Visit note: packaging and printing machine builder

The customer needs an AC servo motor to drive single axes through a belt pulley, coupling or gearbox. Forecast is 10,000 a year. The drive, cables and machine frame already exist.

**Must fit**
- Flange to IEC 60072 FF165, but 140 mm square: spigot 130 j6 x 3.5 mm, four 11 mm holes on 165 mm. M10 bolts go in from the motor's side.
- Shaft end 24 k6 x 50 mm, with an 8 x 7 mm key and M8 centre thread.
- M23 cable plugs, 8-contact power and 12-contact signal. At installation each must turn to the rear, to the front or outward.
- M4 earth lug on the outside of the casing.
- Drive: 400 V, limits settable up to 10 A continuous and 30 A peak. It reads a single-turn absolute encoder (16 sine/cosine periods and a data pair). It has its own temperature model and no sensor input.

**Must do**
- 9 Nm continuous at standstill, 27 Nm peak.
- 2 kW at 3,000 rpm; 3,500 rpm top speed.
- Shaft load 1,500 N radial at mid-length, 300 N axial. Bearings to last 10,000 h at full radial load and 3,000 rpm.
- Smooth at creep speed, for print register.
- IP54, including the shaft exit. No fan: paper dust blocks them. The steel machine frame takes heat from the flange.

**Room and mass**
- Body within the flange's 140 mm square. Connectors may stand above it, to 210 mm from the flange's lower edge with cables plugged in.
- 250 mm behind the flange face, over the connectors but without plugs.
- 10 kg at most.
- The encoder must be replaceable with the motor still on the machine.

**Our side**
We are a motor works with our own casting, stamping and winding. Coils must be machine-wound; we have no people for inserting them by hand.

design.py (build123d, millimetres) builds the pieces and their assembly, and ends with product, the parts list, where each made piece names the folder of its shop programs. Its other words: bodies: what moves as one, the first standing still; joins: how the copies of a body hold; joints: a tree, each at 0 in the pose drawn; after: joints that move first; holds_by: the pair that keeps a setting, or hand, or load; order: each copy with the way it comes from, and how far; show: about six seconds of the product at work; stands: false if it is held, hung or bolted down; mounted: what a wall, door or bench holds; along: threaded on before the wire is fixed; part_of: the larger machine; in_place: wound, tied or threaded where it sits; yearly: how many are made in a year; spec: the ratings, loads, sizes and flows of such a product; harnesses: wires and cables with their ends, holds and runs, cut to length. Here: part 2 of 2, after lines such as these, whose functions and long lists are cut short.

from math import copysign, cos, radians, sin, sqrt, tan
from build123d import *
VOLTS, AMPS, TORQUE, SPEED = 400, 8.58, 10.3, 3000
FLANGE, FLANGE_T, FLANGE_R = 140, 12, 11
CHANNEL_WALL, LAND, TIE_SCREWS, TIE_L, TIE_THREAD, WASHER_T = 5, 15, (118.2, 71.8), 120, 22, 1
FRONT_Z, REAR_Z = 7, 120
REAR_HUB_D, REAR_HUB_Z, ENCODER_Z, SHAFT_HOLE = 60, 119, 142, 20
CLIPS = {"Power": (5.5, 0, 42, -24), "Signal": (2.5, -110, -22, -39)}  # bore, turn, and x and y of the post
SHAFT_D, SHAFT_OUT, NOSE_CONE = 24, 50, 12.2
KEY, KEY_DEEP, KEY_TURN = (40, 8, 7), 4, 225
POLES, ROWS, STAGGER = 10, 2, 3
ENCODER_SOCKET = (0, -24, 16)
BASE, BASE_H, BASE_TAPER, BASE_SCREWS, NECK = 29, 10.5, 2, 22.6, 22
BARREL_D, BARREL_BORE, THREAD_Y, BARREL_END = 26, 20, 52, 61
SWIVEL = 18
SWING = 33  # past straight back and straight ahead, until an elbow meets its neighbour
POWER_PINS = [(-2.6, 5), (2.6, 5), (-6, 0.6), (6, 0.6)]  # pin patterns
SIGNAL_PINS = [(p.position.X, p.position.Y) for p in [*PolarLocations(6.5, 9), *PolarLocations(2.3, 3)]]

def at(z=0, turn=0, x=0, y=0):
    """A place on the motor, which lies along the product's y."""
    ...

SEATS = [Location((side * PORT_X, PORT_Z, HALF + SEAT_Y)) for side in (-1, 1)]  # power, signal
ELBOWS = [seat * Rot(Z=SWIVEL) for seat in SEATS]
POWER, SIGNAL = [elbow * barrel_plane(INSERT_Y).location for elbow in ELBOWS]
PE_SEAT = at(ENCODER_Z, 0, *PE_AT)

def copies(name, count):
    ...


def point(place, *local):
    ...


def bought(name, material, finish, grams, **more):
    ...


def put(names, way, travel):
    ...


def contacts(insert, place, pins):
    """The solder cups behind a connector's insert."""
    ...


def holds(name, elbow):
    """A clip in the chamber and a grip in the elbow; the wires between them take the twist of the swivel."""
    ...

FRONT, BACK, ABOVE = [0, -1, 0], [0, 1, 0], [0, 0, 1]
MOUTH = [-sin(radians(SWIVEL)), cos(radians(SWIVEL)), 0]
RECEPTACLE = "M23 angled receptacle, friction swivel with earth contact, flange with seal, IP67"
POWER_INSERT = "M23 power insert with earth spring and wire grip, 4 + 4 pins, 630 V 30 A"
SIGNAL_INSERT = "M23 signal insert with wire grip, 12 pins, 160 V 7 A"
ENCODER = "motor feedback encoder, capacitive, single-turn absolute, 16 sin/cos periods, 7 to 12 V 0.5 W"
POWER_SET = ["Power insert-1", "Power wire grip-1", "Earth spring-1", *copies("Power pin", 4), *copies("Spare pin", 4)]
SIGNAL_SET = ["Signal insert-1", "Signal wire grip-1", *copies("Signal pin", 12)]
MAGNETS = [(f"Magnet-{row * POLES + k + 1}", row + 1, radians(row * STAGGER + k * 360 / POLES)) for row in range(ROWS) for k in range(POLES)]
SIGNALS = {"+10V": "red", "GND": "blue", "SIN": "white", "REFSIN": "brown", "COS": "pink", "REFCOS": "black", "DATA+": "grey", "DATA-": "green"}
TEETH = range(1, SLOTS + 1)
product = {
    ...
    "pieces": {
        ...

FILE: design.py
        "Wave washer": bought("wave spring washer for bearing 6205, 51.6 x 42 x 0.7, 3.9 free, 200 N at 2.4", "spring steel", "bright steel", 3.9, flexible=True),
        "Shim": bought("shim ring 42 x 52 x 0.5, steel, DIN 988", "spring steel", "bright steel", 2.8),
        "Spring washer": bought("spring lock washer M4, DIN 127 B, 4.1 x 7.6 x 0.9", "zinc steel", "zinc steel", 0.19),
        **{f"{name} clip": bought(f"steel P-clip with silicone liner for {d} mm, 9 wide, M4", "zinc steel", "zinc steel", 2) for name, (d, *_) in CLIPS.items()},
        "Key": bought("parallel key DIN6885 A 8 x 7 x 40, steel C45", "steel C45", "bright steel", 17),
        "Encoder": bought(ENCODER, "PBT-GF30", "dark grey plastic", 40),  # its arm is spring steel
        "Encoder hub": bought(ENCODER, "stainless steel", "steel", 20),
        "Connector seal": bought(RECEPTACLE, "rubber FKM", "black rubber", 1),
        "Connector base": bought(RECEPTACLE, "zinc", "#111111 paint", 28),
        "Elbow": bought(RECEPTACLE, "zinc", "#303030 paint", 90),
        "Barrel": bought(RECEPTACLE, "brass", "nickel", 35, hosted=True,  # its nut is not in the machine but on the drive's cable
                         threads=[{"male": True, "d": 23, "pitch": 1, "from": [0, 0, THREAD_Y], "to": [0, 0, BARREL_END]}]),
        "Power insert": bought(POWER_INSERT, "PBT-GF30 V0", "orange plastic", 6),
        "Power wire grip": bought(POWER_INSERT, "PBT-GF30 V0", "orange plastic", 2.5),
        "Earth spring": bought(POWER_INSERT, "phosphor bronze", "nickel", 0.1),
        "Power pin": bought(POWER_INSERT, "brass", "gold", 0.7),
        "Spare pin": bought(POWER_INSERT, "brass", "gold", 0.2),
        "Signal insert": bought(SIGNAL_INSERT, "PBT-GF30 V0", "green plastic", 6),
        "Signal wire grip": bought(SIGNAL_INSERT, "PBT-GF30 V0", "green plastic", 2.5),
        "Signal pin": bought(SIGNAL_INSERT, "brass", "gold", 0.2),
        # The bearing nut and all screws but the earth screw have a locking patch (DIN 267-28)
        "Tie screw": bought("thread-rolling socket screw DIN 7500 E, M5 x 120", "zinc steel", "zinc steel", 20,
                            threads=[{"male": True, "d": 5, "pitch": -0.8, "from": [0, 0, TIE_THREAD - TIE_L], "to": [0, 0, -TIE_L]}]),
        "Tie washer": bought("small washer M5, ISO 7092, 5.3 x 9 x 1, 300 HV", "zinc steel", "zinc steel", 0.33),
        "Hub screw": {"bought": "ISO4762 M4x16"},
        "Cover screw": {"bought": "ISO7045 M4x14"},
        "Earth screw": {"bought": "ISO7045 M4x8"},
        "Clip screw": {"bought": "ISO7045 M4x8"},
        "Arm screw": {"bought": "ISO7045 M3x6"},
        "Base screw": {"bought": "ISO7045 M3x16", "finish": "blackened steel"},
    },
    "bodies": {
        "frame": ["Housing-1"],
        "rotor": ["Shaft-1", "Key-1", *copies("Rotor core", ROWS), *copies("Magnet", ROWS * POLES), *copies("Bandage", ROWS),
                  "Front bearing inner ring-1", "Rear bearing inner ring-1", "Shaft circlip-1", "Encoder hub-1", "Hub screw-1"],
        "power elbow": ["Elbow-1", "Barrel-1", *POWER_SET],
        "signal elbow": ["Elbow-2", "Barrel-2", *SIGNAL_SET],
    },
    "joins": [
        ["Shaft ring-1", "Housing-1", "press"],
        ["Cover gasket-1", "Cover-1", "glue"],
        ["Stator yoke-1", "Housing-1", "press"],  # shrunk in, with class F epoxy on the lands
        *[[f"Stator tooth-{k}", "Stator yoke-1", "glue"] for k in TEETH],  # epoxy, cured on a mandrel that seats the teeth and rounds the bore
        *[[f"Insulator-{2 * k - end}", f"{piece}-{k}", "glue"] for k in TEETH for end in (0, 1) for piece in ("Stator tooth", "Coil")],  # varnish
        *[[f"Coil-{k}", "Link board-1", "solder"] for k in TEETH],
        *[[name, "Shaft-1", "press"] for name in ("Key-1", *copies("Rotor core", ROWS), "Front bearing inner ring-1", "Rear bearing inner ring-1")],
        *[[name, f"{piece}-{row}", "glue"] for name, row, _ in MAGNETS for piece in ("Rotor core", "Bandage")],
        # Inserts, grips and pins clip in by catches of their own
        ["Power insert-1", "Barrel-1", "press"],
        ["Signal insert-1", "Barrel-2", "press"],
        *[[name, insert, "press"] for insert, *rest in (POWER_SET, SIGNAL_SET) for name in rest],
    ],
    "joints": [
        {"name": "shaft", "type": "hinge", "on": "frame", "moves": "rotor", "at": point(at(FRONT_Z)), "axis": BACK},
        {"name": "power swivel", "type": "hinge", "on": "frame", "moves": "power elbow", "at": point(SEATS[0], 0, 0, BASE_H), "axis": ABOVE,
         "range": [-SWING - SWIVEL, 180 + SWING - SWIVEL], "after": {"signal swivel": -90 - SWIVEL}, "holds_by": ["Elbow-1", "Connector base-1"]},
        {"name": "signal swivel", "type": "hinge", "on": "frame", "moves": "signal elbow", "at": point(SEATS[1], 0, 0, BASE_H), "axis": ABOVE,
         "range": [-180 - SWING - SWIVEL, SWING - SWIVEL], "after": {"power swivel": 90 - SWIVEL}, "holds_by": ["Elbow-2", "Connector base-2"]},
    ],
    "order": [
        {"put": ["Housing-1"]},
        *[{"group": f"tooth {k}", "steps": [
            {"put": [f"Stator tooth-{k}"]},
            put([f"Insulator-{2 * k - 1}"], FRONT, 40),
            put([f"Insulator-{2 * k}"], BACK, 40),
            {"put": [f"Coil-{k}"], "in_place": "wound"}]} for k in TEETH],
        {"group": "board", "steps": [{"put": ["Link board-1"]}]},  # the phase leads are soldered and clipped on the bench
        {"group": "stator", "steps": [  # it is dipped in varnish last, with the board and all its joints
            {"put": ["Stator yoke-1"]},
            *[put([f"@tooth {k}"], BACK, 100) for k in TEETH],
            put(["@board"], BACK, 20)]},
        put(["@stator"], BACK, 100),  # the housing is at 200 C; once it is cold, the register's seat is bored, with the winding capped
        put(["Front O-ring-1"], BACK, 130),
        put(["Front bearing inner ring-1", "Front bearing outer ring-1"], BACK, 130),
        put(["Bearing nut-1"], BACK, 110),
        {"group": "rotor", "steps": [
            {"put": ["Shaft-1"]},
            *[put([name], BACK, 120) for name in copies("Rotor core", ROWS)],
            *[put([name], [-cos(turn), 0, sin(turn)], 15) for name, _, turn in MAGNETS],
            *[{"put": [name], "in_place": "wound"} for name in copies("Bandage", ROWS)],
            put(["Rear bearing inner ring-1", "Rear bearing outer ring-1"], BACK, 45)]},
        # A jig holds the rotor between its centres against the magnets' pull, and backs the front inner ring
        put(["@rotor"], BACK, 180),
        put(["Shaft circlip-1"], FRONT, 65),
        put(["Shaft ring-1"], FRONT, 65),
        {"group": "rear", "steps": [
            {"put": ["Rear housing-1"]},
            put(["Joint gasket-1", "Shim-1"], FRONT, 45),
            put(["Wave washer-1"], FRONT, 45),
            put(["Rear O-ring-1"], FRONT, 45)]},
        put(["@rear"], BACK, 60),
        put(copies("Tie washer", 4), BACK, 60),
        put(copies("Tie screw", 4), BACK, 190),
        put(["Encoder-1", "Encoder hub-1"], BACK, 50),
        put(["Hub screw-1", *copies("Arm screw", 3)], BACK, 55),
        put(copies("Connector seal", 2), ABOVE, 15),
        put(copies("Connector base", 2), ABOVE, 15),
        put(copies("Base screw", 8), ABOVE, 25),
        put(["Elbow-1", "Barrel-1"], ABOVE, 20),  # a receptacle comes whole, its screws driven with the elbow swung aside
        put(["Elbow-2", "Barrel-2"], ABOVE, 60),
        put(POWER_SET, MOUTH, 35),
        put(SIGNAL_SET, MOUTH, 50),
        put(["Power clip-1", "Signal clip-1", "Spring washer-1"], BACK, 55),  # till now the slack let the inserts be wired outside
        put([*copies("Clip screw", 2), "Earth screw-1"], BACK, 55),
        {"group": "cover", "steps": [{"put": ["Cover-1"]}, put(["Cover gasket-1"], FRONT, 15)]},
        put(["@cover"], BACK, 60),
        put(copies("Cover screw", 4), BACK, 60),
        put(["Key-1"], [-cos(radians(KEY_TURN)), 0, sin(radians(KEY_TURN))], 15),
    ],
    "harnesses": [
        {"name": "Power", "after": "Elbow-2",
         "ends": {**{phase: {"board": "Link board-1", "ref": f"J{k}", "out": BACK, "after": "Link board-1"} for k, phase in enumerate("UVW", 1)},
                  "earth": {"on": "Earth screw-1", "by": "ring M4", "at": point(PE_SEAT), "out": [-1, 0, 0], "row": BACK, "after": "Earth screw-1"},
                  "socket": contacts("Power insert-1", POWER, POWER_PINS)},
         "holds": {"fork": {"at": point(at(138), 34, -16, 0), "along": [-0.5, 0, 0.9]}, **holds("Power", ELBOWS[0])},
         "runs": [{"via": ["U", 35, "fork"], "cover": "sleeve"},
                  {"via": ["V", 80, point(at(138), 44, 20, 0), "fork"], "cover": "sleeve"},
                  {"via": ["W", 112, point(at(141), 25, 45, 0), point(at(141), 46, 18, 0), "fork"], "cover": "sleeve"},
                  ["earth", 60, "fork"],
                  {"via": ["fork", 62, point(at(141), 32, -38, 0), point(at(145), 46, -40, 0), "clip",  # a service loop round the post
                           150, point(at(157), 42, 20, 0), point(SEATS[0], 0, 0, -8), point(SEATS[0], 0, 0, BASE_H), "grip"], "cover": "sleeve"},
                  ["grip", 15, "socket"]],
         "wires": [["U", "U.1", "socket.1", "1.5 mm2 PTFE flex brown", AMPS], ["V", "V.1", "socket.3", "1.5 mm2 PTFE flex black", AMPS],
                   ["W", "W.1", "socket.4", "1.5 mm2 PTFE flex grey", AMPS], ["PE", "earth.1", "socket.2", "1.5 mm2 PTFE flex green-yellow"]]},
        {"name": "Signal", "after": "Elbow-2",  # four twisted pairs, on the far side of the chamber from the phases
         "ends": {"encoder": {"on": "Encoder-1", "by": "JST GH 8", "at": point(at(ENCODER_Z), *ENCODER_SOCKET), "out": [0, 0, -1], "row": [1, 0, 0]},
                  "socket": contacts("Signal insert-1", SIGNAL, SIGNAL_PINS[:len(SIGNALS)])},
         "holds": holds("Signal", ELBOWS[1]),
         "runs": [{"via": ["encoder", 45, "clip", 180, point(at(152), -48, 0, 0), point(SEATS[1], 0, 0, -15), point(SEATS[1], 0, 0, BASE_H), "grip"],
                   "cover": "twisted"},
                  ["grip", 15, "socket"]],
         "wires": [[net, f"encoder.{k}", f"socket.{k}", f"AWG28 PTFE {colour}", 0.06] for k, (net, colour) in enumerate(SIGNALS.items(), 1)]},
    ],
    "show": [
        {"move": {"shaft": 180}, "seconds": 1},
        {"move": {"power swivel": 80, "signal swivel": -110}, "seconds": 1},
        {"move": {"power swivel": 0, "signal swivel": 0}, "seconds": 1},
        {"move": {"shaft": 1440}, "seconds": 3, "steady": True},
    ],
    "part_of": "machine axis with a servo drive",
    "stands": False,
    "mounted": ["Housing-1"],
    "spec": {
        "size": [FLANGE, None, None], "grams": 8000, "volts": VOLTS, "watts": 2400, "ip": 54,
        "mates": [["Housing-1", "PCD 165"], ["Housing-1", "IEC 90 B5 motor", point(at()), FRONT],  # but square, with holes of 11
                  ["Shaft-1", "keyed shaft 24", point(at()), FRONT], ["Barrel-1", "M23x1"], ["Barrel-2", "M23x1"]],
        "loads": [{"joint": "shaft", "newton_metres": 30.8},
                  {"on": "Shaft-1", "newtons": 1500, "way": [0, 0, -1], "at": point(at(-SHAFT_OUT / 2))},
                  {"on": "Shaft-1", "newtons": 300, "way": BACK, "at": point(at(-SHAFT_OUT))}],
    },
}
